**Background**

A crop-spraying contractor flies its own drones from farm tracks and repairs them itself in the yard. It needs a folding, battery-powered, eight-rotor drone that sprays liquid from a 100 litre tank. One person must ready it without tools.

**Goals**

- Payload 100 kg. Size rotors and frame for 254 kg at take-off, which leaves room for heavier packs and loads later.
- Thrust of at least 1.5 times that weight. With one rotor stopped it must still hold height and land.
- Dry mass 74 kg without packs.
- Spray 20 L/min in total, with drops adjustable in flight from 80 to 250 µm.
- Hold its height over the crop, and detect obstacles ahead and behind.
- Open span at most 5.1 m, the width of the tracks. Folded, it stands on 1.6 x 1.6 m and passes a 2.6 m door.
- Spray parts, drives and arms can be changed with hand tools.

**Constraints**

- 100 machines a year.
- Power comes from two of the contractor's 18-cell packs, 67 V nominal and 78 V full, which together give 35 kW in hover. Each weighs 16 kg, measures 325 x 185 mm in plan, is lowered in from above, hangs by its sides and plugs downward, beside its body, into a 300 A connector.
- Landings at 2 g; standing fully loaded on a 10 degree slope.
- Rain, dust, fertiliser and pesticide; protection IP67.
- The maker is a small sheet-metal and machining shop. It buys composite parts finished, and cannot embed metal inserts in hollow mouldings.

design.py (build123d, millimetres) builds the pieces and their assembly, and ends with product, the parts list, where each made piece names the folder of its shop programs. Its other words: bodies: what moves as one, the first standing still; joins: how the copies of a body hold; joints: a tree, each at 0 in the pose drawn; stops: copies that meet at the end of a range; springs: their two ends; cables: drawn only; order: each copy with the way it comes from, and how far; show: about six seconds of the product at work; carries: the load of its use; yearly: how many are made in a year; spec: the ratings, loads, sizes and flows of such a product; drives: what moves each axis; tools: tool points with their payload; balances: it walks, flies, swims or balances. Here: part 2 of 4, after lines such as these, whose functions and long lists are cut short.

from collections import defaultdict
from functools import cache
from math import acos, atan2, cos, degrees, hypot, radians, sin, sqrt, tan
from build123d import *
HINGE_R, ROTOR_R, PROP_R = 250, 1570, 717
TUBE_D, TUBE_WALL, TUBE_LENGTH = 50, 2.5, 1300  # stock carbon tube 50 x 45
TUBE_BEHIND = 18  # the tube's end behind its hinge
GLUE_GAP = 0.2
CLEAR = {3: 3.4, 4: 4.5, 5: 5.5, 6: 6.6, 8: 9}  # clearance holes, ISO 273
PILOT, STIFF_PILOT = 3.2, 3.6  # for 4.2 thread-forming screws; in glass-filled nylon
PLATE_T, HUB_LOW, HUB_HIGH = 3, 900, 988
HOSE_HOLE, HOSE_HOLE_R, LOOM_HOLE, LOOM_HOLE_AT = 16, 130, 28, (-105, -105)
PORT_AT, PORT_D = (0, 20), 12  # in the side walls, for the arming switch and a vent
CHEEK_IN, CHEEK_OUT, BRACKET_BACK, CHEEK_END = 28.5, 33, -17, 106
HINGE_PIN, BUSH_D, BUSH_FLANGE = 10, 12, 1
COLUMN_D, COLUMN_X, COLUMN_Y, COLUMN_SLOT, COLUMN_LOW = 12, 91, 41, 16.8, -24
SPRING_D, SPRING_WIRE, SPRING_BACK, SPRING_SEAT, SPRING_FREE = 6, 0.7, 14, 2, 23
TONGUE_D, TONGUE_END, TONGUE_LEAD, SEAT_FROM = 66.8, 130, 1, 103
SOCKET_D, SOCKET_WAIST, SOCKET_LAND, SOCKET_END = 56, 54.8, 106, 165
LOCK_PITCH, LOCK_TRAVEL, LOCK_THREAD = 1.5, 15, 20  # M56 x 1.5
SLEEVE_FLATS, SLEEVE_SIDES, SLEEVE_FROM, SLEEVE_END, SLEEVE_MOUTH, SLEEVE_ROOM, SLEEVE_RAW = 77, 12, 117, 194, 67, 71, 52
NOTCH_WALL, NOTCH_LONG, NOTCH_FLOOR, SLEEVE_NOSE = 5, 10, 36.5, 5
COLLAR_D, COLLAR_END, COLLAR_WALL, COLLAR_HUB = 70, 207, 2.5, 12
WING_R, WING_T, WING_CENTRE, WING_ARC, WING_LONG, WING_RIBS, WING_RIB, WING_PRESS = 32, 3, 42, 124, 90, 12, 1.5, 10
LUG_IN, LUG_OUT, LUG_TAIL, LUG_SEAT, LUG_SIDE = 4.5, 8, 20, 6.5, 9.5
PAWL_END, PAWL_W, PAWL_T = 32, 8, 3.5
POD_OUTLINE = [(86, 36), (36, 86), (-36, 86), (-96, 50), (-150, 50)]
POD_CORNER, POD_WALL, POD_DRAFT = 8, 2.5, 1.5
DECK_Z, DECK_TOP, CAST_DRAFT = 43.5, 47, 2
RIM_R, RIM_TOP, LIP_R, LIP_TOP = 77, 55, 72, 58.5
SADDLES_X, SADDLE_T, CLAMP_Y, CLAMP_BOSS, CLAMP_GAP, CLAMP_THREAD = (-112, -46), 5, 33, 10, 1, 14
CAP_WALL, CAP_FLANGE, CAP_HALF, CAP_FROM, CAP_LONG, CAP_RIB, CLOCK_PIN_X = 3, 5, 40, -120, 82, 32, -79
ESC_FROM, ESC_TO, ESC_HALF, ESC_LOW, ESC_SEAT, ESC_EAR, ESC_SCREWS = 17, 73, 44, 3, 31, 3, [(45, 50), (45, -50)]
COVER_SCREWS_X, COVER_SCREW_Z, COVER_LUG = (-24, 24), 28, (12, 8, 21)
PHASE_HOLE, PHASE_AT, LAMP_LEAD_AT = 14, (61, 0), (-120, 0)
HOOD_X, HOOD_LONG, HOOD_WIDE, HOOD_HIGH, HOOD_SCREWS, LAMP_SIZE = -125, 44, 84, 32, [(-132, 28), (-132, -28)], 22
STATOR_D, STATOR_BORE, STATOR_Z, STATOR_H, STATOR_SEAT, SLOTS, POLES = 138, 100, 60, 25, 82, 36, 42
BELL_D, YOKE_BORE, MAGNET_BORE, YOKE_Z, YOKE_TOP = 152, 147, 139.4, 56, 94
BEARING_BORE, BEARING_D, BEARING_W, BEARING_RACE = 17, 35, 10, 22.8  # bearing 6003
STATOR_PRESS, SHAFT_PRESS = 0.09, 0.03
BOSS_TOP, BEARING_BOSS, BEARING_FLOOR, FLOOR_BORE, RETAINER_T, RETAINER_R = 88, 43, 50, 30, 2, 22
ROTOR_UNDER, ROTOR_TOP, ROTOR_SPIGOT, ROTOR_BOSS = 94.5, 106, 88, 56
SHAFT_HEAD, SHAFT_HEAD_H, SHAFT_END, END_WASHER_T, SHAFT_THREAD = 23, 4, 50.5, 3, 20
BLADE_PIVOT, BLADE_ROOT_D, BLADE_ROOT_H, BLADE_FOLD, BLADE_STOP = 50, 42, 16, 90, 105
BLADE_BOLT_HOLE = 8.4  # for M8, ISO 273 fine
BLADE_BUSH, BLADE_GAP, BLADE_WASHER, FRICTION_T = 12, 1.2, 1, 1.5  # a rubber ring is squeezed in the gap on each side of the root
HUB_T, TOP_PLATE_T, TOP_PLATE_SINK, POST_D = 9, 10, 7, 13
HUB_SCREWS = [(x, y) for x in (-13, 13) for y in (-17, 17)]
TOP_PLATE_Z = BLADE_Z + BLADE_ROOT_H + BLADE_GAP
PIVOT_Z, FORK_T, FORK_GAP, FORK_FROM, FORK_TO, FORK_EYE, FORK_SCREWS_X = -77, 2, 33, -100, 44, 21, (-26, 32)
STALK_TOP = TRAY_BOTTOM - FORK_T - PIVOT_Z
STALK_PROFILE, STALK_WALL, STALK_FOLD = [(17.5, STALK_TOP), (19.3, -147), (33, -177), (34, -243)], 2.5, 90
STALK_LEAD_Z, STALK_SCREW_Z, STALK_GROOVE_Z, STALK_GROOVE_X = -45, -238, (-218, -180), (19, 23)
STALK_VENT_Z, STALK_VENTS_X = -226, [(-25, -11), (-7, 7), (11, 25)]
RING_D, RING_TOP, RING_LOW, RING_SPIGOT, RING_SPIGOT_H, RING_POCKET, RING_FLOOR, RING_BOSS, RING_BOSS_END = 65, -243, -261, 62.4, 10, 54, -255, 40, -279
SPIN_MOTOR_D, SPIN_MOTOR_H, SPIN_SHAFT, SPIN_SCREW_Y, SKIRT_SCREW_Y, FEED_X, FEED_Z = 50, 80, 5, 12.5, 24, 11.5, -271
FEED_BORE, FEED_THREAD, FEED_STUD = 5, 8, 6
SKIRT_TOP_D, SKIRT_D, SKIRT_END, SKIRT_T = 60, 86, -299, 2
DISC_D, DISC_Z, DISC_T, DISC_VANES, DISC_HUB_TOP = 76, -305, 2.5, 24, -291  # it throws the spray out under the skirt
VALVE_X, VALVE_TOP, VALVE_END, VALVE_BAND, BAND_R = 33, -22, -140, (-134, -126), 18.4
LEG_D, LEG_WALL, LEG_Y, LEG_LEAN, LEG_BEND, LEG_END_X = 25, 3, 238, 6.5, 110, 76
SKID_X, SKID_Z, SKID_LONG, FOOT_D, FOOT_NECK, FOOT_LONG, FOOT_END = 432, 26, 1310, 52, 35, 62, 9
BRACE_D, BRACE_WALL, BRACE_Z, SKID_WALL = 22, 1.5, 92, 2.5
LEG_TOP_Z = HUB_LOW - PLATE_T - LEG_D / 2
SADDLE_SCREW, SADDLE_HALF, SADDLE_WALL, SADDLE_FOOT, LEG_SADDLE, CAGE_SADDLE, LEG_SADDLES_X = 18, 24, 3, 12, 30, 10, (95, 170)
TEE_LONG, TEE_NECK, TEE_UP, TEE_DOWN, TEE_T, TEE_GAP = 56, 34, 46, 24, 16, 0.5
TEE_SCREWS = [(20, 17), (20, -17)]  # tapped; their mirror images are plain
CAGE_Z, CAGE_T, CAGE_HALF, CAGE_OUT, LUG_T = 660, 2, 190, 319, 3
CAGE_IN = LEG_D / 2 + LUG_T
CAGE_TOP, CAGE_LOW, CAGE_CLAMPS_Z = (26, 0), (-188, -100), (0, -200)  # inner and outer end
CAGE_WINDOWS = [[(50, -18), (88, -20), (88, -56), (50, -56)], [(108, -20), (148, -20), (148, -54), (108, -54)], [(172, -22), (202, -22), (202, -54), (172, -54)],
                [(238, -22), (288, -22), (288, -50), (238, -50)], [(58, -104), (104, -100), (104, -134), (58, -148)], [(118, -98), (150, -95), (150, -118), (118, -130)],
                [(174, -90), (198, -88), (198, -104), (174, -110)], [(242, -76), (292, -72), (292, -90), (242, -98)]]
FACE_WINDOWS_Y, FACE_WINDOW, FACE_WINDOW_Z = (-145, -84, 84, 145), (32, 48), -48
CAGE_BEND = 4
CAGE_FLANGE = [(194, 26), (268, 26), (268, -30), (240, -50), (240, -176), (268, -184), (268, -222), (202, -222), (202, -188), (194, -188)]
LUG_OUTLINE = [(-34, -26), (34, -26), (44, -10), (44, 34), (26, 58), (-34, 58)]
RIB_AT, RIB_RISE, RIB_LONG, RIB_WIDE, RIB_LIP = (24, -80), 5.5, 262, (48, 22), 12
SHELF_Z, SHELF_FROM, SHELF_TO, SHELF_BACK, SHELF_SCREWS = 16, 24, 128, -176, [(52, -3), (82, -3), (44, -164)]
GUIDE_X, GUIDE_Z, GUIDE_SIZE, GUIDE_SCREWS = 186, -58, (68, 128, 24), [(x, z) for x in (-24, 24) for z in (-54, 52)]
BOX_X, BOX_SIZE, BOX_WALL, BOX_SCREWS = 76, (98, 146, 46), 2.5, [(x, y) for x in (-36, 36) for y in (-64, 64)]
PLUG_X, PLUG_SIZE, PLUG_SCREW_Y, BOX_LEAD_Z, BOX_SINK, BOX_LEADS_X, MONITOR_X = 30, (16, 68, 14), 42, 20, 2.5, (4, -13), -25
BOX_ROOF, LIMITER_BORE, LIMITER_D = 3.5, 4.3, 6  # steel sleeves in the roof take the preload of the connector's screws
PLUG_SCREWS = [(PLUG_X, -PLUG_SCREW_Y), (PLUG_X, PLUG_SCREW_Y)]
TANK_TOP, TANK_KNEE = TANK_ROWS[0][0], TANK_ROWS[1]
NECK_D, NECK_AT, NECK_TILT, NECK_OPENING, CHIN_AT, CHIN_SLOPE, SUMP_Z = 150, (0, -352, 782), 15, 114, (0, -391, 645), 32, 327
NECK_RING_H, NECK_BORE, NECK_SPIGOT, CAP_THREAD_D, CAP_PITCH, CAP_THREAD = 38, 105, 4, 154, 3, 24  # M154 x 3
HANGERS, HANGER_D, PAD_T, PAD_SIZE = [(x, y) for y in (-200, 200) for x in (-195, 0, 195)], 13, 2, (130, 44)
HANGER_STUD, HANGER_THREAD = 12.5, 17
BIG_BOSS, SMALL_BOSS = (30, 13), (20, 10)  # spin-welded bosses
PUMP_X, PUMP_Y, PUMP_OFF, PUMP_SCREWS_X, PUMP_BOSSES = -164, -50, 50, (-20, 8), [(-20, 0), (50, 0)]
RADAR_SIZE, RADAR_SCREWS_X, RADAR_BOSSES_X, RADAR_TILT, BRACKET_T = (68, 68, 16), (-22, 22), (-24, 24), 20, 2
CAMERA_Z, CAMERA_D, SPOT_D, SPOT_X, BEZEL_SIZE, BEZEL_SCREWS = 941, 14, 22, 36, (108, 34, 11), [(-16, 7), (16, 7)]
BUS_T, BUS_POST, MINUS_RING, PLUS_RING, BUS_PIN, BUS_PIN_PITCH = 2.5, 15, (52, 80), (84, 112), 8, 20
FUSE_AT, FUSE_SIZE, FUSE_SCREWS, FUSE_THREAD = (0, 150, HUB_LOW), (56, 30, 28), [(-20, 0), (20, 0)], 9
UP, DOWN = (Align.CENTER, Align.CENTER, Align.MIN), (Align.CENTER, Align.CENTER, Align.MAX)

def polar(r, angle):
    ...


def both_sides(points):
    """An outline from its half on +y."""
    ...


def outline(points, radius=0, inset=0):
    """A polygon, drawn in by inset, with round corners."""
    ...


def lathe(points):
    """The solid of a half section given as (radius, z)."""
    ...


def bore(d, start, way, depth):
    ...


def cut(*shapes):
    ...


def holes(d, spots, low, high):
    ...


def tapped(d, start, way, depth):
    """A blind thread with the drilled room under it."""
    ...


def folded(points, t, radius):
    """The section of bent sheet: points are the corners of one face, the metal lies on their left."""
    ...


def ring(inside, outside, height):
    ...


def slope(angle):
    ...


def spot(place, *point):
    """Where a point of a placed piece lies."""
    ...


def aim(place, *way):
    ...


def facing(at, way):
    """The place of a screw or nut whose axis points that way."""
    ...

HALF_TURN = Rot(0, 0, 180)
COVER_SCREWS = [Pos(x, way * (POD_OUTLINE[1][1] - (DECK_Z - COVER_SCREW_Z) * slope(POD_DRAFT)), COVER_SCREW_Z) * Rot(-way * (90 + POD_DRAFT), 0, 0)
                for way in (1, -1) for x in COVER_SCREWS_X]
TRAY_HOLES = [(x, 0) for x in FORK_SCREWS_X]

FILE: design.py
def sleeve_section():
    """Its nose lifts the pawls as it runs home."""
    r, mouth, room, web, out = SOCKET_D / 2, SLEEVE_MOUTH / 2, SLEEVE_ROOM / 2, TONGUE_END + LOCK_THREAD, SLEEVE_FLATS / 2
    return [(mouth + 1, SLEEVE_FROM), (out + 2 - SLEEVE_NOSE, SLEEVE_FROM), (out + 2, SLEEVE_FROM + SLEEVE_NOSE), (out + 2, SLEEVE_END - 3.5), (out - 1.5, SLEEVE_END), (room, SLEEVE_END),
            (room, web), (r + 0.5, web), (r, web - 0.5), (r, TONGUE_END + 0.5), (r + 0.5, TONGUE_END), (mouth, TONGUE_END), (mouth, SLEEVE_FROM + 1)]


def sleeve_profile():
    with BuildSketch() as sketch:
        RegularPolygon(SLEEVE_FLATS / 2, SLEEVE_SIDES, major_radius=False, rotation=180 / SLEEVE_SIDES)
        Circle(SLEEVE_RAW / 2, mode=Mode.SUBTRACT)
    return sketch.sketch


def sleeve_notch(side):
    """Seen from the side, as (x, z). On +y it ends in a ratchet tooth; on -y it is a plain flat, so that one pawl holds at a time."""
    end = NOTCH_WALL if side > 0 else 22
    return outline([(-22, SLEEVE_FROM - 8), (end, SLEEVE_FROM - 8), (end, SLEEVE_FROM + NOTCH_LONG), (-22, SLEEVE_FROM + NOTCH_LONG)], 3.1)


def make_lock_sleeve():
    with BuildPart() as part:
        extrude(Plane.XY.offset(SLEEVE_FROM) * sleeve_profile(), SLEEVE_END - SLEEVE_FROM)
        add(lathe(sleeve_section()), mode=Mode.INTERSECT)
        for side in (-1, 1):
            extrude(Plane.XZ.offset(-side * NOTCH_FLOOR) * sleeve_notch(side), 10, dir=(0, side, 0), mode=Mode.SUBTRACT)
    return part.part


def make_stop_collar():
    inner, r, start = (TUBE_D + GLUE_GAP) / 2, COLLAR_D / 2, TONGUE_END + LOCK_THREAD + LOCK_TRAVEL
    under = COLLAR_END - COLLAR_WALL
    with BuildPart() as part:
        add(lathe([(r - COLLAR_WALL, start), (r, start), (r - 0.5, COLLAR_END - 2), (r - 2.5, COLLAR_END), (inner - 0.05, COLLAR_END), (inner + 0.1, COLLAR_END - COLLAR_HUB),
                   (inner + 2, COLLAR_END - COLLAR_HUB), (inner + 2.3, under), (r - COLLAR_WALL - 0.5, under)]))
    return part.part


WING_ROOT = NOTCH_FLOOR - COLUMN_Y


def wing_moulding():
    """A ribbed paddle whose pawl catches the lock sleeve's ratchet tooth."""
    step, cheek, back = (WING_LONG - 4) / WING_RIBS, CHEEK_OUT - COLUMN_Y, WING_CENTRE - WING_R
    ribs = [(back - rise, 4 + step * (k + f)) for k in range(WING_RIBS) for f, rise in ((0.15, 0), (0.4, WING_RIB), (0.6, WING_RIB), (0.85, 0))]
    tail = (cheek + LUG_TAIL * sin(radians(WING_PRESS))) / cos(radians(WING_PRESS))  # meets the cheek when the wing is pressed
    axis, front = Axis((WING_CENTRE, 0, 0), (0, 1, 0)), back + WING_T + 2

    def across(x, y0, y1, half):
        return Plane.YZ.offset(x) * outline([(y0, -half), (y1, -half), (y1, half), (y0, half)])

    with BuildPart() as part:
        loft([across(-LUG_TAIL, -10, LUG_SIDE, LUG_OUT - 0.4), across(front, -10, LUG_SIDE + 0.6, LUG_OUT + 0.2)])
        extrude(outline([(front, cheek), (front, 12), (-LUG_TAIL, 12), (-LUG_TAIL, tail), (back - 1.5, cheek)]), 10, both=True, mode=Mode.INTERSECT)
        cut(bore(2 * (WING_R - WING_T), (WING_CENTRE, -20, 0), (0, 1, 0), 40))
        section = outline([(back + WING_T, WING_ROOT), (back, WING_ROOT + 0.2), *ribs, (back, WING_LONG - 0.2), (back + WING_T, WING_LONG)])
        revolve(section.rotate(axis, -WING_ARC / 2), axis, WING_ARC)
        loft([across(-LUG_TAIL, -10, LUG_SEAT + 0.3, LUG_IN + 0.3), across(back - 1, -10, LUG_SEAT - 0.2, LUG_IN - 0.2)], mode=Mode.SUBTRACT)
        loft([across(back + 2, WING_ROOT + 0.1, WING_ROOT + PAWL_T + 0.8, PAWL_W / 2 + 1), across(PAWL_END, WING_ROOT + 0.35, WING_ROOT + PAWL_T - 0.2, PAWL_W / 2)])
    return part.part


def make_latch_wing():
    with BuildPart() as part:
        add(wing_moulding())
        holes(5.2, [(0, 0)], -LUG_OUT - 1, LUG_OUT + 1)
    return part.part


# ---------------------------------------------------------------- drive pod
CLAMP_HOLES = [(x, y) for x in SADDLES_X for y in (-CLAMP_Y, CLAMP_Y)]
RETAINER_HOLES = [polar(RETAINER_R, a) for a in (30, 150, 270)]
CAST_STOCK = 1


def motor_base_casting():
    lean, boss, seat, top = slope(CAST_DRAFT), BEARING_BOSS / 2, STATOR_BORE / 2, BOSS_TOP + CAST_STOCK
    shoulder, floor = STATOR_Z + CAST_STOCK, BEARING_FLOOR + CAST_STOCK
    with BuildPart() as part:
        add(lathe([(LIP_R - 3.4, DECK_TOP), (RIM_R + 15, DECK_TOP), (RIM_R, RIM_TOP), (LIP_R + 0.2, RIM_TOP), (LIP_R, LIP_TOP), (LIP_R - 3, LIP_TOP)]))
        with Locations((0, 0, DECK_Z)):
            Box(400, 200, DECK_TOP - DECK_Z, align=UP)
        loft([Plane.XY.offset(z) * outline(both_sides(POD_OUTLINE), POD_CORNER, (z - DECK_Z) * lean) for z in (DECK_Z, LIP_TOP + 1)], mode=Mode.INTERSECT)
        add(lathe([(seat - 3.6, DECK_TOP), (seat + 2.7, DECK_TOP), (seat + 2.4, shoulder), (seat + 1.8, shoulder), (seat + 1.1, STATOR_SEAT), (seat - 2.6, STATOR_SEAT)]))
        with Locations((0, 0, DECK_TOP)):
            Cone(boss + (top - DECK_TOP) * lean, boss, top - DECK_TOP, align=UP)
        with Locations(*((x, y, DECK_TOP) for x, y in RETAINER_HOLES)):
            Cone(4 + (top - DECK_TOP) * lean, 4, top - DECK_TOP, align=UP)
        for angle in range(30, 360, 60):
            with BuildSketch(Plane(Rot(0, 0, angle) * Pos((boss + seat) / 2 - 1, 0, DECK_TOP))):
                Rectangle(seat - boss, 4)
            extrude(amount=16, taper=CAST_DRAFT)
        fillet([e for e in part.edges().filter_by_position(Axis.Z, DECK_TOP - 0.1, DECK_TOP + 0.1) if hypot((e @ 0.5).X, (e @ 0.5).Y) < LIP_R], 1.5)
        cut(lathe([(0, DECK_Z), (FLOOR_BORE / 2 - 1.1, DECK_Z), (FLOOR_BORE / 2 - 0.8, floor), (BEARING_D / 2 - 2, floor), (BEARING_D / 2 - 0.7, top), (0, top)]))
        under, deep = Plane((0, 0, DECK_Z), x_dir=(1, 0, 0), z_dir=(0, 0, -1)), DECK_Z - CLAMP_GAP
        with BuildSketch(under):
            with Locations(*((x, 0) for x in SADDLES_X)):
                Rectangle(SADDLE_T + 2 * deep * lean, 2 * CLAMP_Y)
        extrude(amount=deep, taper=CAST_DRAFT)
        for at, d, low in [*((p, CLAMP_BOSS, CLAMP_GAP) for p in CLAMP_HOLES), *((p, 10, ESC_SEAT) for p in ESC_SCREWS)]:
            with Locations((*at, low)):
                Cone(d / 2, d / 2 + (DECK_Z - low) * lean, DECK_Z - low, align=UP)
        with BuildSketch(under):
            with Locations((POD_OUTLINE[-1][0] + 3, 0)):
                Rectangle(5, TUBE_D + 3)
        extrude(amount=DECK_Z - 16, taper=CAST_DRAFT)
        with BuildSketch(under):
            with Locations(*((x, way * (POD_OUTLINE[1][1] - POD_WALL - COVER_LUG[1] / 2)) for x in COVER_SCREWS_X for way in (-1, 1))):
                Rectangle(*COVER_LUG[:2])
        extrude(amount=COVER_LUG[2], taper=POD_DRAFT)
        cut(bore(TUBE_D, (-30, 0, 0), (-1, 0, 0), 100), bore(TUBE_D + 1, (-135, 0, 0), (-1, 0, 0), 30))
    return part.part


def make_motor_base():
    seat, bearing = STATOR_BORE / 2, BEARING_D / 2
    with BuildPart() as part:
        add(motor_base_casting())
        cut(lathe([(seat, STATOR_Z), (seat + 8, STATOR_Z), (seat + 8, STATOR_SEAT + 1), (seat - 1.5, STATOR_SEAT + 1), (seat, STATOR_SEAT - 0.5)]))
        cut(lathe([(0, DECK_Z), (FLOOR_BORE / 2, DECK_Z), (FLOOR_BORE / 2, BEARING_FLOOR), (bearing, BEARING_FLOOR), (bearing, BOSS_TOP - 0.5), (bearing + 0.5, BOSS_TOP),
                   (30, BOSS_TOP), (30, BOSS_TOP + 2), (0, BOSS_TOP + 2)]))
        cut(*(tapped(3, (x, y, BOSS_TOP), (0, 0, -1), 8) for x, y in RETAINER_HOLES))
        cut(*(tapped(5, (x, y, CLAMP_GAP), (0, 0, 1), CLAMP_THREAD) for x, y in CLAMP_HOLES))
        cut(*(tapped(4, (x, y, ESC_SEAT), (0, 0, 1), 9) for x, y in ESC_SCREWS))
        cut(*(place * bore(4, (0, 0, 0), (0, 0, -1), 14) for place in COVER_SCREWS))
        holes(PHASE_HOLE, [PHASE_AT], DECK_Z, DECK_TOP + 2)
        holes(CLEAR[4], HOOD_SCREWS, DECK_Z, DECK_TOP)
        holes(5, [LAMP_LEAD_AT], DECK_Z, DECK_TOP)
    return part.part


def clamp_cap_profile():
    with BuildSketch() as sketch:
        Circle(TUBE_D / 2 + CAP_WALL)
        with Locations((0, -CLAMP_GAP - CAP_FLANGE / 2)):
            Rectangle(2 * CAP_HALF, CAP_FLANGE)
        with Locations((0, -CAP_RIB + 4)):
            RectangleRounded(11, 8, 1)
        Circle(TUBE_D / 2, mode=Mode.SUBTRACT)
        with Locations((0, 50 - CLAMP_GAP)):
            Rectangle(100, 100, mode=Mode.SUBTRACT)
    return sketch.sketch


def make_clamp_cap():
    with BuildPart() as part:
        extrude(Plane.YZ.offset(CAP_FROM) * clamp_cap_profile(), CAP_LONG, dir=(1, 0, 0))
        holes(CLEAR[5], CLAMP_HOLES, -CLAMP_GAP - CAP_FLANGE, 0)
        holes(5, [(CLOCK_PIN_X, 0)], -CAP_RIB, 0)
    return part.part


def make_bearing_retainer():
    with BuildPart() as part:
        add(ring(FLOOR_BORE + 1, 2 * RETAINER_R + 10, RETAINER_T))
        holes(CLEAR[3], RETAINER_HOLES, 0, RETAINER_T)
    return part.part


SPACER_H = BOSS_TOP - BEARING_FLOOR - 2 * BEARING_W


def make_outer_spacer():
    return ring(BEARING_D - 4, BEARING_D - 0.1, SPACER_H)


def make_inner_spacer():
    return ring(BEARING_BORE + 0.1, BEARING_RACE - 0.8, SPACER_H)


def make_rotor_spacer():
    return ring(BEARING_BORE + 0.1, BEARING_RACE - 0.8, ROTOR_UNDER - BOSS_TOP)


def make_end_washer():
    return ring(8.5, BEARING_RACE - 0.8, END_WASHER_T)


def rotor_cap_section():
    r, spigot, hole, boss = BELL_D / 2, (YOKE_BORE - 0.1) / 2, (BEARING_BORE - SHAFT_PRESS) / 2, ROTOR_BOSS / 2
    return [(hole, ROTOR_UNDER), (spigot - 2.5, ROTOR_UNDER), (spigot - 2.5, ROTOR_SPIGOT), (spigot - 0.5, ROTOR_SPIGOT), (spigot, ROTOR_SPIGOT + 0.5), (spigot, YOKE_TOP), (r, YOKE_TOP),
            (r, YOKE_TOP + 2), (r - 2, YOKE_TOP + 3), (boss + 6, YOKE_TOP + 4.5), (boss, ROTOR_TOP), (hole, ROTOR_TOP)]


def make_rotor_cap():
    with BuildPart() as part:
        add(lathe(rotor_cap_section()))
        holes(6, HUB_SCREWS, ROTOR_UNDER, ROTOR_TOP)
    return part.part


def shaft_section():
    r, head, top = BEARING_BORE / 2 + 0.005, SHAFT_HEAD / 2, ROTOR_TOP + SHAFT_HEAD_H
    return [(0, SHAFT_END), (r - 0.5, SHAFT_END), (r, SHAFT_END + 0.5), (r, ROTOR_TOP), (head, ROTOR_TOP), (head, top - 0.5), (head - 0.5, top), (0, top)]


def make_motor_shaft():
    with BuildPart() as part:
        add(lathe(shaft_section()))
        cut(tapped(8, (0, 0, SHAFT_END), (0, 0, 1), SHAFT_THREAD))
    return part.part


PIVOTS = [(0, BLADE_PIVOT), (0, -BLADE_PIVOT)]


def make_propeller_hub():
    with BuildPart() as part:
        with BuildSketch():
            SlotCenterToCenter(2 * BLADE_PIVOT, BLADE_ROOT_D + 2, rotation=90)
        extrude(amount=HUB_T)
        with Locations(*HUB_SCREWS):
            Cylinder(POST_D / 2, TOP_PLATE_Z - ROTOR_TOP, align=UP)
        holes(SHAFT_HEAD + 0.1, [(0, 0)], 0, HUB_T)
        holes(CLEAR[6], HUB_SCREWS, 0, TOP_PLATE_Z - ROTOR_TOP)
        holes(8, PIVOTS, 0, HUB_T)
    return part.part


def make_blade_bush():
    return ring(8.2, BLADE_BUSH, BLADE_ROOT_H + 2 * BLADE_GAP)


def top_plate_windows():
    with BuildSketch() as sketch:
        SlotOverall(68, 10, rotation=90)
        SlotOverall(32, 13)
    return sketch.sketch


def make_top_plate():
    floor = TOP_PLATE_T - TOP_PLATE_SINK
    with BuildPart() as part:
        with BuildSketch():
            SlotCenterToCenter(2 * BLADE_PIVOT, BLADE_ROOT_D + 2, rotation=90)
        extrude(amount=TOP_PLATE_T)
        chamfer(part.edges().group_by(Axis.Z)[-1], 1.5)
        extrude(Plane.XY.offset(floor) * top_plate_windows(), TOP_PLATE_SINK, mode=Mode.SUBTRACT)
        for spots, d, head in ((HUB_SCREWS, CLEAR[6], 11), (PIVOTS, BLADE_BOLT_HOLE, 14)):
            holes(d, spots, 0, floor)
            holes(head, spots, floor, TOP_PLATE_T)
    return part.part


# ---------------------------------------------------------------- atomizer
def make_stalk_fork():
    half, top = FORK_GAP / 2 + FORK_T, STALK_TOP + FORK_T
    with BuildPart() as part:
        extrude(Plane.YZ * folded([(half, -40), (half, top), (-half, top), (-half, -40)], FORK_T, FORK_T), 150, both=True)
        with BuildSketch(Plane.XZ):
            Circle(FORK_EYE)
            add(outline([(FORK_FROM, top), (FORK_FROM, top - 12), (-FORK_EYE / 2, -18), (FORK_EYE - 3, -10), (FORK_TO, top - 14), (FORK_TO, top)]))
        extrude(amount=half, both=True, mode=Mode.INTERSECT)
        cut(bore(CLEAR[6], (0, -half, 0), (0, 1, 0), 2 * half))
        holes(CLEAR[4], TRAY_HOLES, STALK_TOP, top)
    return part.part


def stalk_top_relief(y, r):
    with BuildSketch(Plane.XZ.offset(y)) as sketch:
        add(outline([(30, r), (30, STALK_TOP + 5), (-45, STALK_TOP + 5), (-45, 0), (0, 0), (0, r)]))
        Circle(r, mode=Mode.SUBTRACT)
    return sketch.sketch


def stalk_body(inset):
    (r, top), *rest = STALK_PROFILE
    with BuildPart() as part:
        add(lathe([(0, top - inset), (r - inset, top - inset), *((x - inset, z) for x, z in rest), (0, rest[-1][1])]))
        for way in (-1, 1):  # the rounded side lets it fold; the square one stops it upright
            loft([stalk_top_relief(way * y, top - inset - y * slope(1)) for y in (0, 30)], mode=Mode.SUBTRACT)
        for way in (-1, 1):
            flat = FORK_GAP / 2 - inset
            lean = 0.4 * bool(inset)
            side = [(flat - 3 - lean, top + 1), (flat - lean, top - 4), (flat + 2 * lean, -68), (flat + 8, -84), (flat + 8, top + 1)]
            extrude(Plane.YZ * outline([(way * y, z) for y, z in side]), 30, both=True, mode=Mode.SUBTRACT)
    return part.part


def stalk_moulding():
    (low, high), (near, far) = STALK_GROOVE_Z, STALK_GROOVE_X
    with BuildPart() as grooves:
        for way in (-1, 1):
            extrude(Plane.XZ * outline([(way * near, low), (way * far, low), (way * far, high), (way * near, high)], 1.5), 40, both=True)
        cut(stalk_body(1.2))
    with BuildPart() as part:
        add(stalk_body(0))
        cut(stalk_body(STALK_WALL), grooves.part)
        cut(lathe([(BAND_R, VALVE_BAND[0]), (BAND_R + 2, VALVE_BAND[0] - 1), (BAND_R + 2, VALVE_BAND[1] + 1), (BAND_R, VALVE_BAND[1])]))
        for a, b in STALK_VENTS_X:
            extrude(Plane.XZ * outline([(a, STALK_VENT_Z - 1.2), (b, STALK_VENT_Z - 1.2), (b, STALK_VENT_Z + 1.2), (a, STALK_VENT_Z + 1.2)]), 40, both=True, mode=Mode.SUBTRACT)
    return part.part


STALK_SCREWS = [facing((0, way * (STALK_PROFILE[-1][0] - 0.05), STALK_SCREW_Z), (0, way, 0)) for way in (-1, 1)]
STALK_LEAD = (cos(radians(45)), sin(radians(45)), 0)


def make_stalk():
    with BuildPart() as part:
        add(stalk_moulding())
        cut(bore(6.2, (0, -20, 0), (0, 1, 0), 40), bore(6, (0, 0, STALK_LEAD_Z), STALK_LEAD, 25))
        cut(*(place * bore(CLEAR[3], (0, 0, 1), (0, 0, -1), 5) for place in STALK_SCREWS))
    return part.part


SPIN_SCREWS, SKIRT_SCREWS = [(0, -SPIN_SCREW_Y), (0, SPIN_SCREW_Y)], [(0, -SKIRT_SCREW_Y), (0, SKIRT_SCREW_Y)]


def atomizer_ring_section():
    r, spigot, top = RING_D / 2, RING_SPIGOT / 2, RING_TOP + RING_SPIGOT_H
    return [(6, RING_BOSS_END), (RING_BOSS / 2, RING_BOSS_END), (RING_BOSS / 2, RING_LOW), (r, RING_LOW), (r, RING_TOP), (spigot, RING_TOP), (spigot, top - 0.5), (spigot - 0.5, top),
            (RING_POCKET / 2, top), (RING_POCKET / 2, RING_FLOOR), (6, RING_FLOOR)]


def make_atomizer_ring():
    with BuildPart() as part:
        add(lathe(atomizer_ring_section()))
        holes(CLEAR[3], SPIN_SCREWS, RING_BOSS_END, RING_FLOOR)
        holes(3, SKIRT_SCREWS, RING_LOW, RING_FLOOR)
        cut(*(place * bore(3, (0, 0, 0), (0, 0, -1), 9) for place in STALK_SCREWS))
        cut(tapped(FEED_THREAD, (RING_BOSS / 2, 0, FEED_Z), (-1, 0, 0), FEED_STUD + 1))
        holes(FEED_BORE, [(FEED_X, 0)], RING_BOSS_END, FEED_Z)
    return part.part


def skirt_moulding():
    top, r, low = SKIRT_TOP_D / 2, SKIRT_D / 2, RING_LOW - SKIRT_T
    with BuildPart() as part:
        add(lathe([(RING_BOSS / 2 + 0.3, RING_LOW), (top, RING_LOW), (r, SKIRT_END + 3), (r + 0.1, SKIRT_END), (r - SKIRT_T + 0.3, SKIRT_END), (top - SKIRT_T + 0.6, low), (RING_BOSS / 2 + 0.3, low)]))
        holes(CLEAR[3], SKIRT_SCREWS, low - 1, RING_LOW)
    return part.part


def make_atomizer_skirt():
    with BuildPart() as part:
        add(skirt_moulding())
        cut(bore(FEED_THREAD + 3, (25, 0, FEED_Z), (1, 0, 0), 20))
    return part.part


def make_spray_disc():
    r, top = DISC_D / 2, DISC_Z + DISC_T
    with BuildPart() as part:
        add(lathe([(0, DISC_Z), (r, DISC_Z), (r, top - 1), (r - 16, top), (5.2, top), (5, DISC_HUB_TOP), (0, DISC_HUB_TOP)]))
        with PolarLocations(r - 11, DISC_VANES), Locations((0, 0, top - 1.2)):
            Box(20, 1.2, 3, align=UP)
        with BuildSketch(Plane.XY.offset(top)):  # a flat takes the shaft's torque
            Circle(SPIN_SHAFT / 2)
            with Locations((SPIN_SHAFT / 2 + 0.5, 0)):
                Rectangle(2, 6, mode=Mode.SUBTRACT)
        extrude(amount=DISC_HUB_TOP - top, taper=-0.6, mode=Mode.SUBTRACT)
        holes(CLEAR[3], [(0, 0)], DISC_Z, top)
    return part.part


# ---------------------------------------------------------------- landing gear
def leg_x(z):
    return SKID_X - (z - SKID_Z) * slope(LEG_LEAN)


def on_leg(z, y=0):
    """On a right leg's axis: x outward, z up the leg."""
    return Pos(leg_x(z), y, z) * Rot(0, -LEG_LEAN, 0)


LEG_START = spot(on_leg(SKID_Z), 0, 0, LEG_D / 2)


def make_leg():
    with BuildPart() as part:
        with BuildLine() as path:
            FilletPolyline(LEG_START, (leg_x(LEG_TOP_Z), 0, LEG_TOP_Z), (LEG_END_X, 0, LEG_TOP_Z), radius=LEG_BEND)
        with BuildSketch(Plane(LEG_START, z_dir=aim(on_leg(SKID_Z), 0, 0, 1))):
            Circle(LEG_D / 2)
            Circle(LEG_D / 2 - LEG_WALL, mode=Mode.SUBTRACT)
        sweep(path=path.line)
    return part.part


BRACE_HALF = leg_x(BRACE_Z) - 4


def make_cross_brace():
    with BuildPart() as part:
        add(bore(BRACE_D, (-BRACE_HALF, 0, 0), (1, 0, 0), 2 * BRACE_HALF))
        cut(bore(BRACE_D - 2 * BRACE_WALL, (-BRACE_HALF, 0, 0), (1, 0, 0), 2 * BRACE_HALF))
        cut(*(turn * Pos(0, 0, -BRACE_Z) * on_leg(BRACE_Z) * bore(LEG_D, (0, 0, -30), (0, 0, 1), 60) for turn in (Rot(), HALF_TURN)))
    return part.part


def make_skid():
    return ring(LEG_D - 2 * SKID_WALL, LEG_D, SKID_LONG)


def make_skid_cap():
    r, grip = FOOT_D / 2, LEG_D / 2 - 0.5
    with BuildPart() as part:
        add(lathe([(0, FOOT_END), (r - 0.2, FOOT_END), (r, 0), (r - 1, -10), (FOOT_NECK / 2, FOOT_END - FOOT_LONG), (grip + 1, FOOT_END - FOOT_LONG), (grip, FOOT_END - FOOT_LONG + 2), (grip, 0), (0, 0)]))
        fillet(part.edges().group_by(Axis.Z)[-1], 3)
    return part.part


def tee_outline():
    half, neck = TEE_LONG / 2, TEE_NECK / 2
    return outline([(y, x) for x, y in both_sides([(-TEE_DOWN, half), (TEE_DOWN, half), (TEE_DOWN, neck), (TEE_UP, neck)])], 5.2)


def make_tee_half():
    """x along the skid, y up the leg."""
    with BuildPart() as part:
        extrude(Plane.XY.offset(TEE_GAP) * tee_outline(), TEE_T - TEE_GAP, dir=(0, 0, 1))
        chamfer(part.edges().group_by(Axis.Z)[-1], 2)
        cut(bore(LEG_D, (-40, 0, 0), (1, 0, 0), 80), bore(LEG_D, (0, 0, 0), (0, 1, 0), 60))
        holes(5, TEE_SCREWS, 0, TEE_T)
        holes(CLEAR[5], [(-x, y) for x, y in TEE_SCREWS], 0, TEE_T)
    return part.part


def saddle_profile():
    """A tube lies on the origin; the saddle draws it toward +y."""
    r = LEG_D / 2
    with BuildSketch() as sketch:
        Circle(r + SADDLE_WALL + 1)
        with Locations((0, r - 0.5 - SADDLE_FOOT / 2)):
            RectangleRounded(2 * SADDLE_HALF, SADDLE_FOOT, 1.5)
        SlotCenterPoint((0, 20), (0, 0), LEG_D, mode=Mode.SUBTRACT)
        with Locations((0, r + 9.5)):
            Rectangle(100, 20, mode=Mode.SUBTRACT)
    return sketch.sketch


def saddle(long):
    with BuildPart() as part:
        extrude(saddle_profile(), long / 2, both=True)
        cut(*(bore(5, (way * SADDLE_SCREW, LEG_D / 2, 0), (0, -1, 0), 25) for way in (-1, 1)))
    return part.part


def make_leg_saddle():
    return saddle(LEG_SADDLE)


def make_cage_saddle():
    return saddle(CAGE_SADDLE)


# ---------------------------------------------------------------- battery cages
CAGE_SCREWS = [(j * LEG_Y + k * SADDLE_SCREW, z) for j in (-1, 1) for z in CAGE_CLAMPS_Z for k in (-1, 1)]
GUIDE_HOLES = [(GUIDE_X + x, GUIDE_Z + z) for x, z in GUIDE_SCREWS]

def make_cage_hoop():
    inner, edge = CAGE_IN + CAGE_T, CAGE_FLANGE[0][0]
    with BuildPart() as part:
        extrude(folded([(inner, -edge - 1), (inner, -CAGE_HALF), (CAGE_OUT, -CAGE_HALF), (CAGE_OUT, CAGE_HALF), (inner, CAGE_HALF), (inner, edge + 1)], CAGE_T, CAGE_BEND), 250, both=True)
        with BuildSketch(Plane.XZ):
            add(outline([(0, CAGE_TOP[0]), (30, CAGE_TOP[0]), (CAGE_OUT - 14, CAGE_TOP[1]), (CAGE_OUT, CAGE_TOP[1]), (CAGE_OUT, CAGE_LOW[1]), (CAGE_OUT - 14, CAGE_LOW[1]), (30, CAGE_LOW[0]), (0, CAGE_LOW[0])]))
            add([outline(window, 3) for window in CAGE_WINDOWS], mode=Mode.SUBTRACT)
            with Locations(*GUIDE_HOLES, *SHELF_SCREWS):
                Circle(CLEAR[4] / 2, mode=Mode.SUBTRACT)
        extrude(amount=edge + 1, both=True, mode=Mode.INTERSECT)
        for way in (-1, 1):
            extrude(Plane.YZ.offset(CAGE_IN) * outline([(way * y, z) for y, z in CAGE_FLANGE]), CAGE_T, dir=(1, 0, 0))
        with BuildSketch(Plane.YZ.offset(CAGE_OUT)):
            with Locations(*((y, FACE_WINDOW_Z) for y in FACE_WINDOWS_Y)):
                RectangleRounded(*FACE_WINDOW, 3)
        extrude(amount=-CAGE_T, mode=Mode.SUBTRACT)
        cut(*(bore(CLEAR[5], (CAGE_IN, y, z), (1, 0, 0), CAGE_T) for y, z in CAGE_SCREWS))
    return part.part


def cage_rib(way):
    """A tapered angle along a cage's side; way is the side, +y or -y."""
    wide, narrow = RIB_WIDE
    edge = Pos(0, way * wide) * Rot(0, 0, -way * degrees(atan2(wide - narrow, RIB_LONG)))
    section = [(way * y, z) for y, z in ((0, -RIB_LIP), (0, 0), (-wide - 5, 0))][::way]
    with BuildPart() as part:
        extrude(edge * (Plane.YZ * folded(section, CAGE_T, CAGE_T)), RIB_LONG - 4, dir=aim(edge, 1, 0, 0))
        plan = [(0, 0), (RIB_LONG, 0), (RIB_LONG - 18, narrow - 6), (RIB_LONG - 17, narrow + 10), (4, wide + 1), (3, wide - 9), (0, wide - 9)]
        extrude(outline([(x, way * y) for x, y in plan]), 20, both=True, mode=Mode.INTERSECT)
    return part.part


def make_right_rib():
    return cage_rib(1)


def make_left_rib():
    return cage_rib(-1)


def make_cage_shelf():
    side = CAGE_HALF - CAGE_T
    flat = side - CAGE_T - CAGE_BEND
    with BuildPart() as part:
        extrude(Plane.XZ * folded([(SHELF_TO, SHELF_Z - 18), (SHELF_TO, SHELF_Z), (SHELF_FROM, SHELF_Z), (SHELF_FROM, SHELF_BACK)], CAGE_T, CAGE_BEND), flat, both=True)
        extrude(Plane.YZ.offset(40) * folded([(side, -12), (side, SHELF_Z), (-side, SHELF_Z), (-side, -12)], CAGE_T, CAGE_BEND), 54, dir=(1, 0, 0))
        extrude(Plane.XY.offset(SHELF_BACK) * folded([(54, side), (SHELF_FROM, side), (SHELF_FROM, -side), (54, -side)], CAGE_T, CAGE_BEND), 24, dir=(0, 0, 1))
        with BuildSketch(Plane.YZ.offset(SHELF_FROM)):
            for way in (-1, 1):
                add(outline([(way * 22, -20), (way * 164, -20), (way * 164, -140)], 8))
                add(outline([(way * 12, -42), (way * 12, -156), (way * 146, -156)], 8))
        extrude(amount=CAGE_T, mode=Mode.SUBTRACT)
        cut(*(bore(CLEAR[4], (x, -side, z), (0, 1, 0), 2 * side) for x, z in SHELF_SCREWS))
        holes(CLEAR[4], [(BOX_X + x, y) for x, y in BOX_SCREWS], SHELF_Z - CAGE_T, SHELF_Z)
    return part.part


def make_cage_lug():
    with BuildPart() as part:
        extrude(outline(LUG_OUTLINE, 6), LUG_T, dir=(0, 0, 1))
        holes(CLEAR[5], [(way * SADDLE_SCREW, y) for way in (-1, 1) for y in (0, 42)], 0, LUG_T)
    return part.part


def make_pack_guide():
    wide, high, deep = GUIDE_SIZE
    with BuildPart() as part:
        with BuildSketch():
            RectangleRounded(wide, high, 5)
        extrude(amount=deep, taper=1)
        with BuildSketch(Plane.XY.offset(2.5)):
            with GridLocations(1, high / 3 - 0.8, 1, 3):
                RectangleRounded(wide - 6.4, high / 3 - 4.4, 2)
        extrude(amount=deep, taper=-1, mode=Mode.SUBTRACT)
        with Locations(*GUIDE_SCREWS):
            Cone(4.3, 4, 14, align=UP)
        for x, y in GUIDE_SCREWS:
            cut(Pos(x, y) * lathe([(0, 0), (STIFF_PILOT / 2 - 0.05, 0), (STIFF_PILOT / 2 + 0.1, 14), (0, 14)]))
        extrude(Plane.YZ * outline([(high / 2 - 30, deep), (high / 2, deep - 10), (high / 2, deep)]), wide, both=True, mode=Mode.SUBTRACT)
    return part.part


def make_socket_box():
    wide, long, high = BOX_SIZE
    with BuildPart() as part:
        with BuildSketch():
            RectangleRounded(wide, long, 8)
        extrude(amount=high)
        chamfer(part.edges().group_by(Axis.Z)[-1], 2)
        with BuildSketch():
            RectangleRounded(wide - 2 * BOX_WALL, long - 2 * BOX_WALL, 5.5)
            with Locations(*((x, y + (3 if y > 0 else -3)) for x, y in BOX_SCREWS)):
                SlotCenterToCenter(6, 11, rotation=90, mode=Mode.SUBTRACT)
        extrude(amount=high - BOX_ROOF, mode=Mode.SUBTRACT)
        with BuildSketch(Plane.XY.offset(high - 14)):
            RectangleRounded(wide + 2, long + 2, 9)
            RectangleRounded(wide - 1.6, long - 1.6, 7.2, mode=Mode.SUBTRACT)
        extrude(amount=1.2, mode=Mode.SUBTRACT)
        with BuildSketch(), Locations((PLUG_X, 0)):
            SlotOverall(PLUG_SIZE[1] + 0.6, PLUG_SIZE[0] + 0.6, rotation=90)
        extrude(amount=high, mode=Mode.SUBTRACT)
        holes(CLEAR[4], BOX_SCREWS, 0, high)
        holes(LIMITER_D + 0.5, PLUG_SCREWS, high - BOX_ROOF, high)
        holes(7.6, BOX_SCREWS, high - BOX_SINK, high)
        cut(*(bore(d, (x, -long / 2, BOX_LEAD_Z), (0, 1, 0), 4) for x, d in (*((x, 13) for x in BOX_LEADS_X), (MONITOR_X, 4))))
    return part.part


# ---------------------------------------------------------------- what the tank hangs on and carries
PAD_Z = TANK_TOP + BIG_BOSS[1]
HANGER_H = HUB_LOW - PLATE_T - PAD_Z - PAD_T


def make_tank_pad():
    with BuildPart() as part:
        with BuildSketch():
            RectangleRounded(*PAD_SIZE, 4)
        extrude(amount=PAD_T)
        holes(CLEAR[8], [(0, 0)], 0, PAD_T)
    return part.part


def make_tank_hanger():
    with BuildPart() as part:
        with BuildSketch():
            RegularPolygon(HANGER_D / 2, 6, major_radius=False)
        extrude(amount=HANGER_H)
        add(lathe([(0, -HANGER_STUD), (3.2, -HANGER_STUD), (4, 0.8 - HANGER_STUD), (4, -2.5), (3.1, -2.5), (3.1, 0), (0, 0)]))
        cut(tapped(8, (0, 0, HANGER_H), (0, 0, -1), HANGER_THREAD))
    return part.part


PUMP_WALL_Y = 42


def make_pump_bracket():
    """x along the pump, y up the tank's slope, z off it."""
    with BuildPart() as part:
        extrude(Plane.YZ.offset(-34) * folded([(-16, 0), (PUMP_WALL_Y, 0), (PUMP_WALL_Y, PUMP_OFF + 4)], BRACKET_T, BRACKET_T), 98, dir=(1, 0, 0))
        extrude(Plane.XZ.offset(-PUMP_WALL_Y) * outline([(64, 14), (22, 14), (18, PUMP_OFF + 4), (64, PUMP_OFF + 4)]), BRACKET_T, dir=(0, -1, 0), mode=Mode.SUBTRACT)
        holes(CLEAR[5], PUMP_BOSSES, 0, BRACKET_T)
        cut(*(bore(CLEAR[5], (x, PUMP_WALL_Y, PUMP_OFF - SMALL_BOSS[1]), (0, -1, 0), BRACKET_T) for x in PUMP_SCREWS_X))
    return part.part


RADAR_FOOT, RADAR_REACH = 42, 42
RADAR_TURN, TERRAIN_TURN = 90 + CHIN_SLOPE - RADAR_TILT, 45


def radar_plate(turn):
    """The middle of a radar bracket's plate, on its outer face; z points through the plate."""
    return Pos(0, RADAR_FOOT) * Rot(turn, 0, 0) * Pos(0, RADAR_REACH)


def radar_bracket(turn):
    with BuildPart() as part:
        tip = spot(radar_plate(turn), 0, 30, 0)[1:]
        extrude(Plane.YZ * folded([(-12, 0), (RADAR_FOOT, 0), tip], BRACKET_T, BRACKET_T), 38, both=True)
        holes(CLEAR[5], [(x, 0) for x in RADAR_BOSSES_X], 0, BRACKET_T)
        cut(*(radar_plate(turn) * bore(CLEAR[4], (x, 0, 0), (0, 0, 1), BRACKET_T) for x in RADAR_SCREWS_X))
    return part.part


def make_radar_bracket():
    return radar_bracket(RADAR_TURN)


def make_terrain_bracket():
    return radar_bracket(TERRAIN_TURN)


# ---------------------------------------------------------------- bought parts
HEADS = {"ISO4762": {3: (5.5, 3), 4: (7, 4), 5: (8.5, 5), 6: (10, 6), 8: (13, 8)},
         "ISO7380": {3: (5.7, 1.65), 4: (7.6, 2.2), 5: (9.5, 2.75), 6: (10.5, 3.3), 8: (14, 4.4)},
         "TAPPING": {3.5: (6.6, 2.9), 4.2: (8, 3.5)}}
NUTS = {"ISO10511": {4: (7, 5), 5: (8, 6.2), 8: (13, 9.2)}, "ISO4035": {12: (18, 6), 16: (24, 8)}}


def make_screw(standard, d, length):
    head, high = HEADS[standard][d]
    r, top = head / 2, head / 2 - high / 10 if standard == "ISO4762" else head * 0.24
    with BuildPart() as part:
        add(lathe([(0, -length), (d / 2 - 0.4, -length), (d / 2, 0.4 - length), (d / 2, 0), (r, 0), (r, high * (0.9 if standard == "ISO4762" else 0.25)), (top, high), (0, high)]))
        with BuildSketch(Plane.XY.offset(high)):
            RegularPolygon(d * (0.38 if standard == "ISO4762" else 0.3), 6, major_radius=False)
        extrude(amount=-high * 0.55, mode=Mode.SUBTRACT)
    return part.part


def make_nut(standard, d):
    flats, high = NUTS[standard][d]
    with BuildPart() as part:
        with BuildSketch():
            RegularPolygon(flats / 2, 6, major_radius=False)
            Circle(d / 2, mode=Mode.SUBTRACT)
        extrude(amount=high)
    return part.part


def make_spring_pin(d, wall, length):
    """Slotted spring pin ISO 8752, as fitted."""
    r = d / 2
    with BuildPart() as part:
        add(lathe([(r - wall, 0), (r - 0.4, 0), (r, 1), (r, length - 1), (r - 0.4, length), (r - wall, length)]))
        with Locations((r, 0, 0)):
            Box(d, 0.4, length, align=UP, mode=Mode.SUBTRACT)
    return part.part


HINGE_GRIP = 70


def make_hinge_pin():
    """Shoulder screw ISO 7379, 10 x 70, M8."""
    r = HINGE_PIN / 2 - 0.02
    with BuildPart() as part:
        add(lathe([(0, -HINGE_GRIP - 13), (3.4, -HINGE_GRIP - 13), (4, -HINGE_GRIP - 12.4), (4, -HINGE_GRIP), (r, -HINGE_GRIP), (r, 0), (8, 0), (8, 7), (0, 7)]))
        with BuildSketch(Plane.XY.offset(7)):
            RegularPolygon(2.5, 6, major_radius=False)
        extrude(amount=-4, mode=Mode.SUBTRACT)
    return part.part


def make_hinge_bush():
    inner, wall = HINGE_PIN / 2 + 0.01, CHEEK_OUT - CHEEK_IN
    return lathe([(inner, -wall), (BUSH_D / 2, -wall), (BUSH_D / 2, 0), (9, 0), (9, BUSH_FLANGE), (inner, BUSH_FLANGE)])


SPRING_FITTED = COLUMN_Y + LUG_SEAT - CHEEK_OUT + SPRING_SEAT


def make_wing_spring():
    return ring(SPRING_D - 2 * SPRING_WIRE, SPRING_D, SPRING_FITTED)


def make_arm_tube():
    with BuildPart() as part:
        add(bore(TUBE_D, (-TUBE_BEHIND, 0, 0), (1, 0, 0), TUBE_LENGTH))
        cut(bore(TUBE_D - 2 * TUBE_WALL, (-TUBE_BEHIND, 0, 0), (1, 0, 0), TUBE_LENGTH), bore(HINGE_PIN, (0, -30, 0), (0, 1, 0), 60))
        holes(5.1, [(ROTOR_R - HINGE_R + CLOCK_PIN_X, 0)], -TUBE_D, 0)
    return part.part


def make_stator():
    with BuildPart() as part:
        with BuildSketch(Plane.XY.offset(STATOR_Z)):
            Circle(STATOR_D / 2)
            Circle((STATOR_BORE - STATOR_PRESS) / 2, mode=Mode.SUBTRACT)
            with PolarLocations(STATOR_D / 2 - 6, SLOTS, 180 / SLOTS):
                Rectangle(16, 1.2, mode=Mode.SUBTRACT)
        extrude(amount=STATOR_H)
        with PolarLocations(STATOR_D / 2 - 8, SLOTS), Locations((0, 0, STATOR_Z + STATOR_H / 2)):
            Box(11, 7.6, STATOR_H + 10)
    return part.part


def make_magnet_ring():
    with BuildPart() as part:
        with Locations((0, 0, YOKE_Z)):
            add(ring(YOKE_BORE, BELL_D, YOKE_TOP - YOKE_Z))
        with PolarLocations((MAGNET_BORE + YOKE_BORE + 1) / 4, POLES), Locations((0, 0, STATOR_Z)):
            Box((YOKE_BORE + 1 - MAGNET_BORE) / 2, 8.5, STATOR_H, align=UP)
    return part.part


def make_inner_race():
    return ring(BEARING_BORE, BEARING_RACE, BEARING_W)


def make_outer_race():
    race, r = BEARING_RACE / 2 + 0.1, BEARING_D / 2
    return lathe([(race, 0.3), (r - 3, 0.3), (r - 3, 0), (r, 0), (r, BEARING_W), (r - 3, BEARING_W), (r - 3, BEARING_W - 0.3), (race, BEARING_W - 0.3)])


def make_speed_controller():
    """Its heat plate lies on the motor base with a gap pad, and the rotor's wash cools both."""
    with BuildPart() as part:
        with BuildSketch(Plane.XY.offset(ESC_LOW)), Locations(((ESC_FROM + ESC_TO) / 2, 0)):
            RectangleRounded(ESC_TO - ESC_FROM, 2 * ESC_HALF, 5)
        extrude(amount=DECK_Z - ESC_LOW)
        with BuildSketch(Plane.XY.offset(ESC_SEAT)), Locations((ESC_SCREWS[0][0], 0)):
            SlotCenterToCenter(2 * ESC_SCREWS[0][1], 12, rotation=90)
        extrude(amount=-ESC_EAR)
        holes(CLEAR[4], ESC_SCREWS, ESC_SEAT - ESC_EAR, ESC_SEAT)
    return part.part


def make_case(long, wide, high, radius=3):
    """A sealed box of electronics, standing on z = 0."""
    with BuildPart() as part:
        with BuildSketch():
            RectangleRounded(long, wide, radius)
        extrude(amount=high)
        chamfer(part.edges().group_by(Axis.Z)[-1], 1)
    return part.part


def make_radio():
    with BuildPart() as part:
        add(make_case(50, 80, 20))
        holes(36, [(0, 12)], 17, 20)
        with Locations((0, 12, 17)), PolarLocations(10, 7):
            Box(14, 1, 2.5, rotation=(0, 0, 35), align=UP)
        add([bore(7, (x, 40, 10), (0, 1, 0), 60) for x in (-14, 8)])
    return part.part


def make_bus_socket():
    with BuildPart() as part:
        add(make_case(38, 20, 17, 2))
        add([bore(BUS_PIN - 0.1, (way * BUS_PIN_PITCH / 2, 0, 0), (0, 0, -1), BUS_T + 2) for way in (-1, 1)])
    return part.part


def make_fuse_block():
    with BuildPart() as part:
        add(make_case(*FUSE_SIZE))
        holes(4, FUSE_SCREWS, 0, FUSE_THREAD)
    return part.part


def make_bus_post():
    with BuildPart() as part:
        with BuildSketch():
            RegularPolygon(7, 6, major_radius=False)
        extrude(amount=BUS_POST)
        holes(5, [(0, 0)], 0, 6.5)
        holes(5, [(0, 0)], BUS_POST - 6.5, BUS_POST)
    return part.part


LUG_END, LUG_WAY = (29, 0, 21), (cos(radians(45)), 0, sin(radians(45)))


def make_cable_lug():
    with BuildPart() as part:
        with BuildSketch():
            SlotCenterPoint((5, 0), (0, 0), 16)
        extrude(amount=3)
        add(bore(12, LUG_END, tuple(-v for v in LUG_WAY), 22))
        holes(8.4, [(0, 0)], 0, 3)
    return part.part


def make_grommet(hole, t):
    r, lip = hole / 2, min(2, hole / 6)
    return lathe([(r - 1.5 * lip, -t - lip), (r + lip, -t - lip), (r + lip, -t), (r, -t), (r, 0), (r + lip, 0), (r + lip, lip), (r - 1.5 * lip, lip)])


UNION_UP, UNION_DOWN = 4, 22


def make_hose_union():
    r = HOSE_HOLE / 2
    return lathe([(3, -UNION_DOWN), (r - 1.5, -UNION_DOWN), (r - 1.5, -14), (r, -14), (r, 0), (r + 2, 0), (r + 2, 2), (r - 2, UNION_UP), (3, UNION_UP)])


def make_arming_switch():
    r = PORT_D / 2
    return lathe([(0, -18), (r - 1, -18), (r - 1, -12), (r, -12), (r, 0), (r + 1.5, 0), (r + 1.5, 1.5), (r - 2, 1.5), (r - 2, 4), (0, 4)])


def make_pack_connector():
    wide, long, high = PLUG_SIZE
    under = -BOX_ROOF
    with BuildPart() as part:
        with BuildSketch(Plane.XY.offset(under)):
            SlotOverall(long, wide, rotation=90)
        extrude(amount=high - under)
        fillet(part.edges().group_by(Axis.Z)[-1], 3)
        with Locations((0, 0, high)), GridLocations(1, 7, 1, 7):
            Box(wide, 1.5, 8, align=DOWN, mode=Mode.SUBTRACT)
        with Locations((0, 0, under)):
            Box(wide + 4, 2 * PLUG_SCREW_Y + 12, 8, align=DOWN)
            Box(wide, long, 30, align=DOWN)
        holes(4, [(0, -PLUG_SCREW_Y), (0, PLUG_SCREW_Y)], under - 8, under)
    return part.part


def make_spin_motor():
    with BuildPart() as part:
        with Locations((0, 0, RING_FLOOR)):
            Cylinder(SPIN_MOTOR_D / 2, SPIN_MOTOR_H, align=UP)
        holes(SPIN_SHAFT + 0.1, [(0, 0)], RING_FLOOR, RING_FLOOR + 4)
        holes(36, [(0, 0)], RING_FLOOR + 10, RING_FLOOR + SPIN_MOTOR_H - 5)
        holes(SPIN_SHAFT + 0.1, [(0, 0)], RING_FLOOR, RING_FLOOR + SPIN_MOTOR_H - 2)
        holes(3, SPIN_SCREWS, RING_FLOOR, RING_FLOOR + 8)
    return part.part


def make_spin_rotor():
    end = DISC_Z + DISC_T
    with BuildPart() as part:
        add(bore(SPIN_SHAFT, (0, 0, end), (0, 0, 1), RING_FLOOR + SPIN_MOTOR_H - 2.1 - end))
        add(bore(35, (0, 0, RING_FLOOR + 10.1), (0, 0, 1), SPIN_MOTOR_H - 15.2))
        with Locations((SPIN_SHAFT / 2 + 0.5, 0, end)):
            Box(2, 6, DISC_HUB_TOP - end + 1, align=UP, mode=Mode.SUBTRACT)
        holes(3, [(0, 0)], end, end + 8)
    return part.part


ELBOW_X, ELBOW_UP = 43, 24


def make_feed_elbow():
    reach, r = ELBOW_X - RING_BOSS / 2, FEED_THREAD / 2
    with BuildPart() as part:
        add(lathe([(0, -FEED_STUD), (r, -FEED_STUD), (r, 0), (r + 1, 0), (r + 1, reach - 6), (6, reach - 6), (6, reach + 6), (0, reach + 6)]))
        add(bore(11, (0, 0, reach), (-1, 0, 0), ELBOW_UP))
        cut(bore(FEED_BORE, (0, 0, -FEED_STUD), (0, 0, 1), FEED_STUD + reach + 3), bore(FEED_BORE + 1, (0, 0, reach), (-1, 0, 0), ELBOW_UP))
    return part.part


def make_check_valve():
    low, high = VALVE_BAND
    with BuildPart() as part:
        add(lathe([(BAND_R + 0.05, low), (BAND_R + 1.6, low), (BAND_R + 1.6, high), (BAND_R + 0.05, high)]))
        with Locations((-5 - BAND_R, 0, low)):  # the clip reaches past the stalk's middle
            Box(2 * BAND_R, 60, high - low, align=UP, mode=Mode.SUBTRACT)
        with Locations(((BAND_R + VALVE_X - 3.5) / 2, 0, low)):
            Box(VALVE_X - 4.5 - BAND_R, 2, high - low, align=UP)
        with Locations((VALVE_X, 0)):
            add(lathe([(FEED_BORE / 2, VALVE_END), (5.5, VALVE_END), (5.5, VALVE_TOP - 26), (8, VALVE_TOP - 26), (8, VALVE_TOP - 12), (5.5, VALVE_TOP - 12), (5.5, VALVE_TOP), (FEED_BORE / 2, VALVE_TOP)]))
    return part.part


def make_stalk_knob():
    with BuildPart() as part:
        Cylinder(19, 7, align=UP)
        with BuildSketch(Plane.XZ):
            add(outline([(-19, 7), (19, 7), (15, 22), (-15, 22)], 0))
        extrude(amount=3, both=True)
        Cylinder(6, 14, align=UP)
        holes(6, [(0, 0)], 0, 12)
    return part.part


def make_boss(size, thread, foot=0):
    d, high = size
    flange = [(foot / 2, 0), (foot / 2, 0.8), (d / 2, 7)] if foot else [(d / 2, 0), (d / 2, 2)]
    return lathe([(0, 0), *flange, (d / 2 - 3, high), (thread / 2, high), (thread / 2, 1.5), (0, 1.5)])


def make_tank_port():
    d, high = BIG_BOSS
    return lathe([(PORT_D / 2, 0), (d / 2, 0), (d / 2, 2), (d / 2 - 3, high), (PORT_D / 2, high)])


def make_tank_outlet():
    return lathe([(4.5, -4), (5.9, -4), (5.9, 0), (11, 0), (11, 4), (6, 4), (6, 28), (4.5, 28)])


def make_level_sensor():
    return lathe([(0, -420), (4, -420), (4, -8), (6, -8), (6, 0), (15, 0), (15, 14), (0, 14)])


def make_vent():
    return lathe([(3, -8), (6, -8), (6, 0), (11, 0), (11, 10), (0, 10), (0, 7), (3, 7)])


def make_breather():
    with BuildPart() as part:
        add(lathe([(3.5, -8), (6, -8), (6, 0), (11, 0), (11, 16), (0, 16), (0, 13), (3.5, 13)]))
        cut(bore(6, (-12, 0, 9), (1, 0, 0), 24))
    return part.part


def make_strainer():
    r = NECK_BORE / 2 - 0.2
    return lathe([(0, -70), (r - 16, -70), (r, -3), (r, 6), (r + 4, 6), (r + 4, 8), (r - 1.5, 8), (r - 1.5, -3), (r - 17, -69), (0, -69)])


PUMP_OUTLETS, PUMP_INLET = [(36, 48, 0), (50, 48, 0)], (8, -44, 0)


def make_pump_body():
    """Along x: the motor, then the head with its inlet elbow and twin outlets."""
    with BuildPart() as part:
        add([bore(62, (-58, 0, 0), (1, 0, 0), 72), bore(66, (14, 0, 0), (1, 0, 0), 44)])
        fillet([part.edges().sort_by(Axis.X)[k] for k in (0, -1)], 6)
        with Locations((sum(PUMP_SCREWS_X) / 2, PUMP_WALL_Y - BRACKET_T - 8, 0)):
            Box(42, 16, 24)
        add([bore(9, (x, 0, 0), (0, 1, 0), y) for x, y, z in PUMP_OUTLETS])
        add([bore(20, (36, 0, 0), (0, -1, 0), 56), bore(13, PUMP_INLET, (1, 0, 0), 28)])
        with Locations((36, 0, 0)):
            Box(26, 26, 42, align=UP)
        cut(bore(40, (-48, 0, 0), (1, 0, 0), 52), bore(8.1, (-53, 0, 0), (1, 0, 0), 80), bore(44, (24, 0, 0), (1, 0, 0), 26))
        cut(*(bore(5, (x, PUMP_WALL_Y - BRACKET_T, 0), (0, -1, 0), 10) for x in PUMP_SCREWS_X))
        cut(*(bore(5, (x, 0, 0), (0, 1, 0), y) for x, y, z in PUMP_OUTLETS), bore(9, (36, 0, 0), (0, -1, 0), 48), bore(9, PUMP_INLET, (1, 0, 0), 28))
    return part.part


def make_pump_rotor():
    with BuildPart() as part:
        add([bore(8, (-52.9, 0, 0), (1, 0, 0), 100), bore(39, (-47.9, 0, 0), (1, 0, 0), 51.8), bore(16, (25, 0, 0), (1, 0, 0), 24)])
        with Locations((37, 0, 0)):
            for angle in (0, 60, 120):
                Box(24, 2, 43, rotation=(angle, 0, 0))
    return part.part


FILTER_IN, FILTER_OUT = (40, 0, 20), (-28, -28, 30)
METER_IN, METER_OUT = (-13, -42, 14), (13, -42, 14)


def make_filter():
    with BuildPart() as part:
        add(lathe([(0, -8), (2.5, -8), (2.5, 0), (22, 0), (22, 44), (27, 44), (27, 62), (14, 66), (12, 72), (0, 72)]))
        with PolarLocations(27, 16), Locations((0, 0, 44)):
            Box(4, 4, 17, align=UP)
        add([bore(12, end, (-end[0], -end[1], 0), 30) for end in (FILTER_IN, FILTER_OUT)])
    return part.part


def make_flow_meter():
    with BuildPart() as part:
        add(make_case(46, 46, 28, 8))
        add([bore(12, end, (0, 1, 0), 30) for end in (METER_IN, METER_OUT)])
        add(bore(5, (0, 0, 0), (0, 0, -1), 8))
    return part.part


def make_radar():
    with BuildPart() as part:
        add(make_case(*RADAR_SIZE, 7))
        add(bore(10, (16, RADAR_SIZE[1] / 2, 8), (0, 1, 0), 12))
        holes(4, [(x, 0) for x in RADAR_SCREWS_X], 0, 8)
    return part.part


def make_camera():
    r, front = CAMERA_D / 2, BEZEL_SIZE[2]
    return lathe([(0, -5), (r, -5), (r, front + 1), (r - 2, front + 1), (r - 3, front - 1), (0, front)])
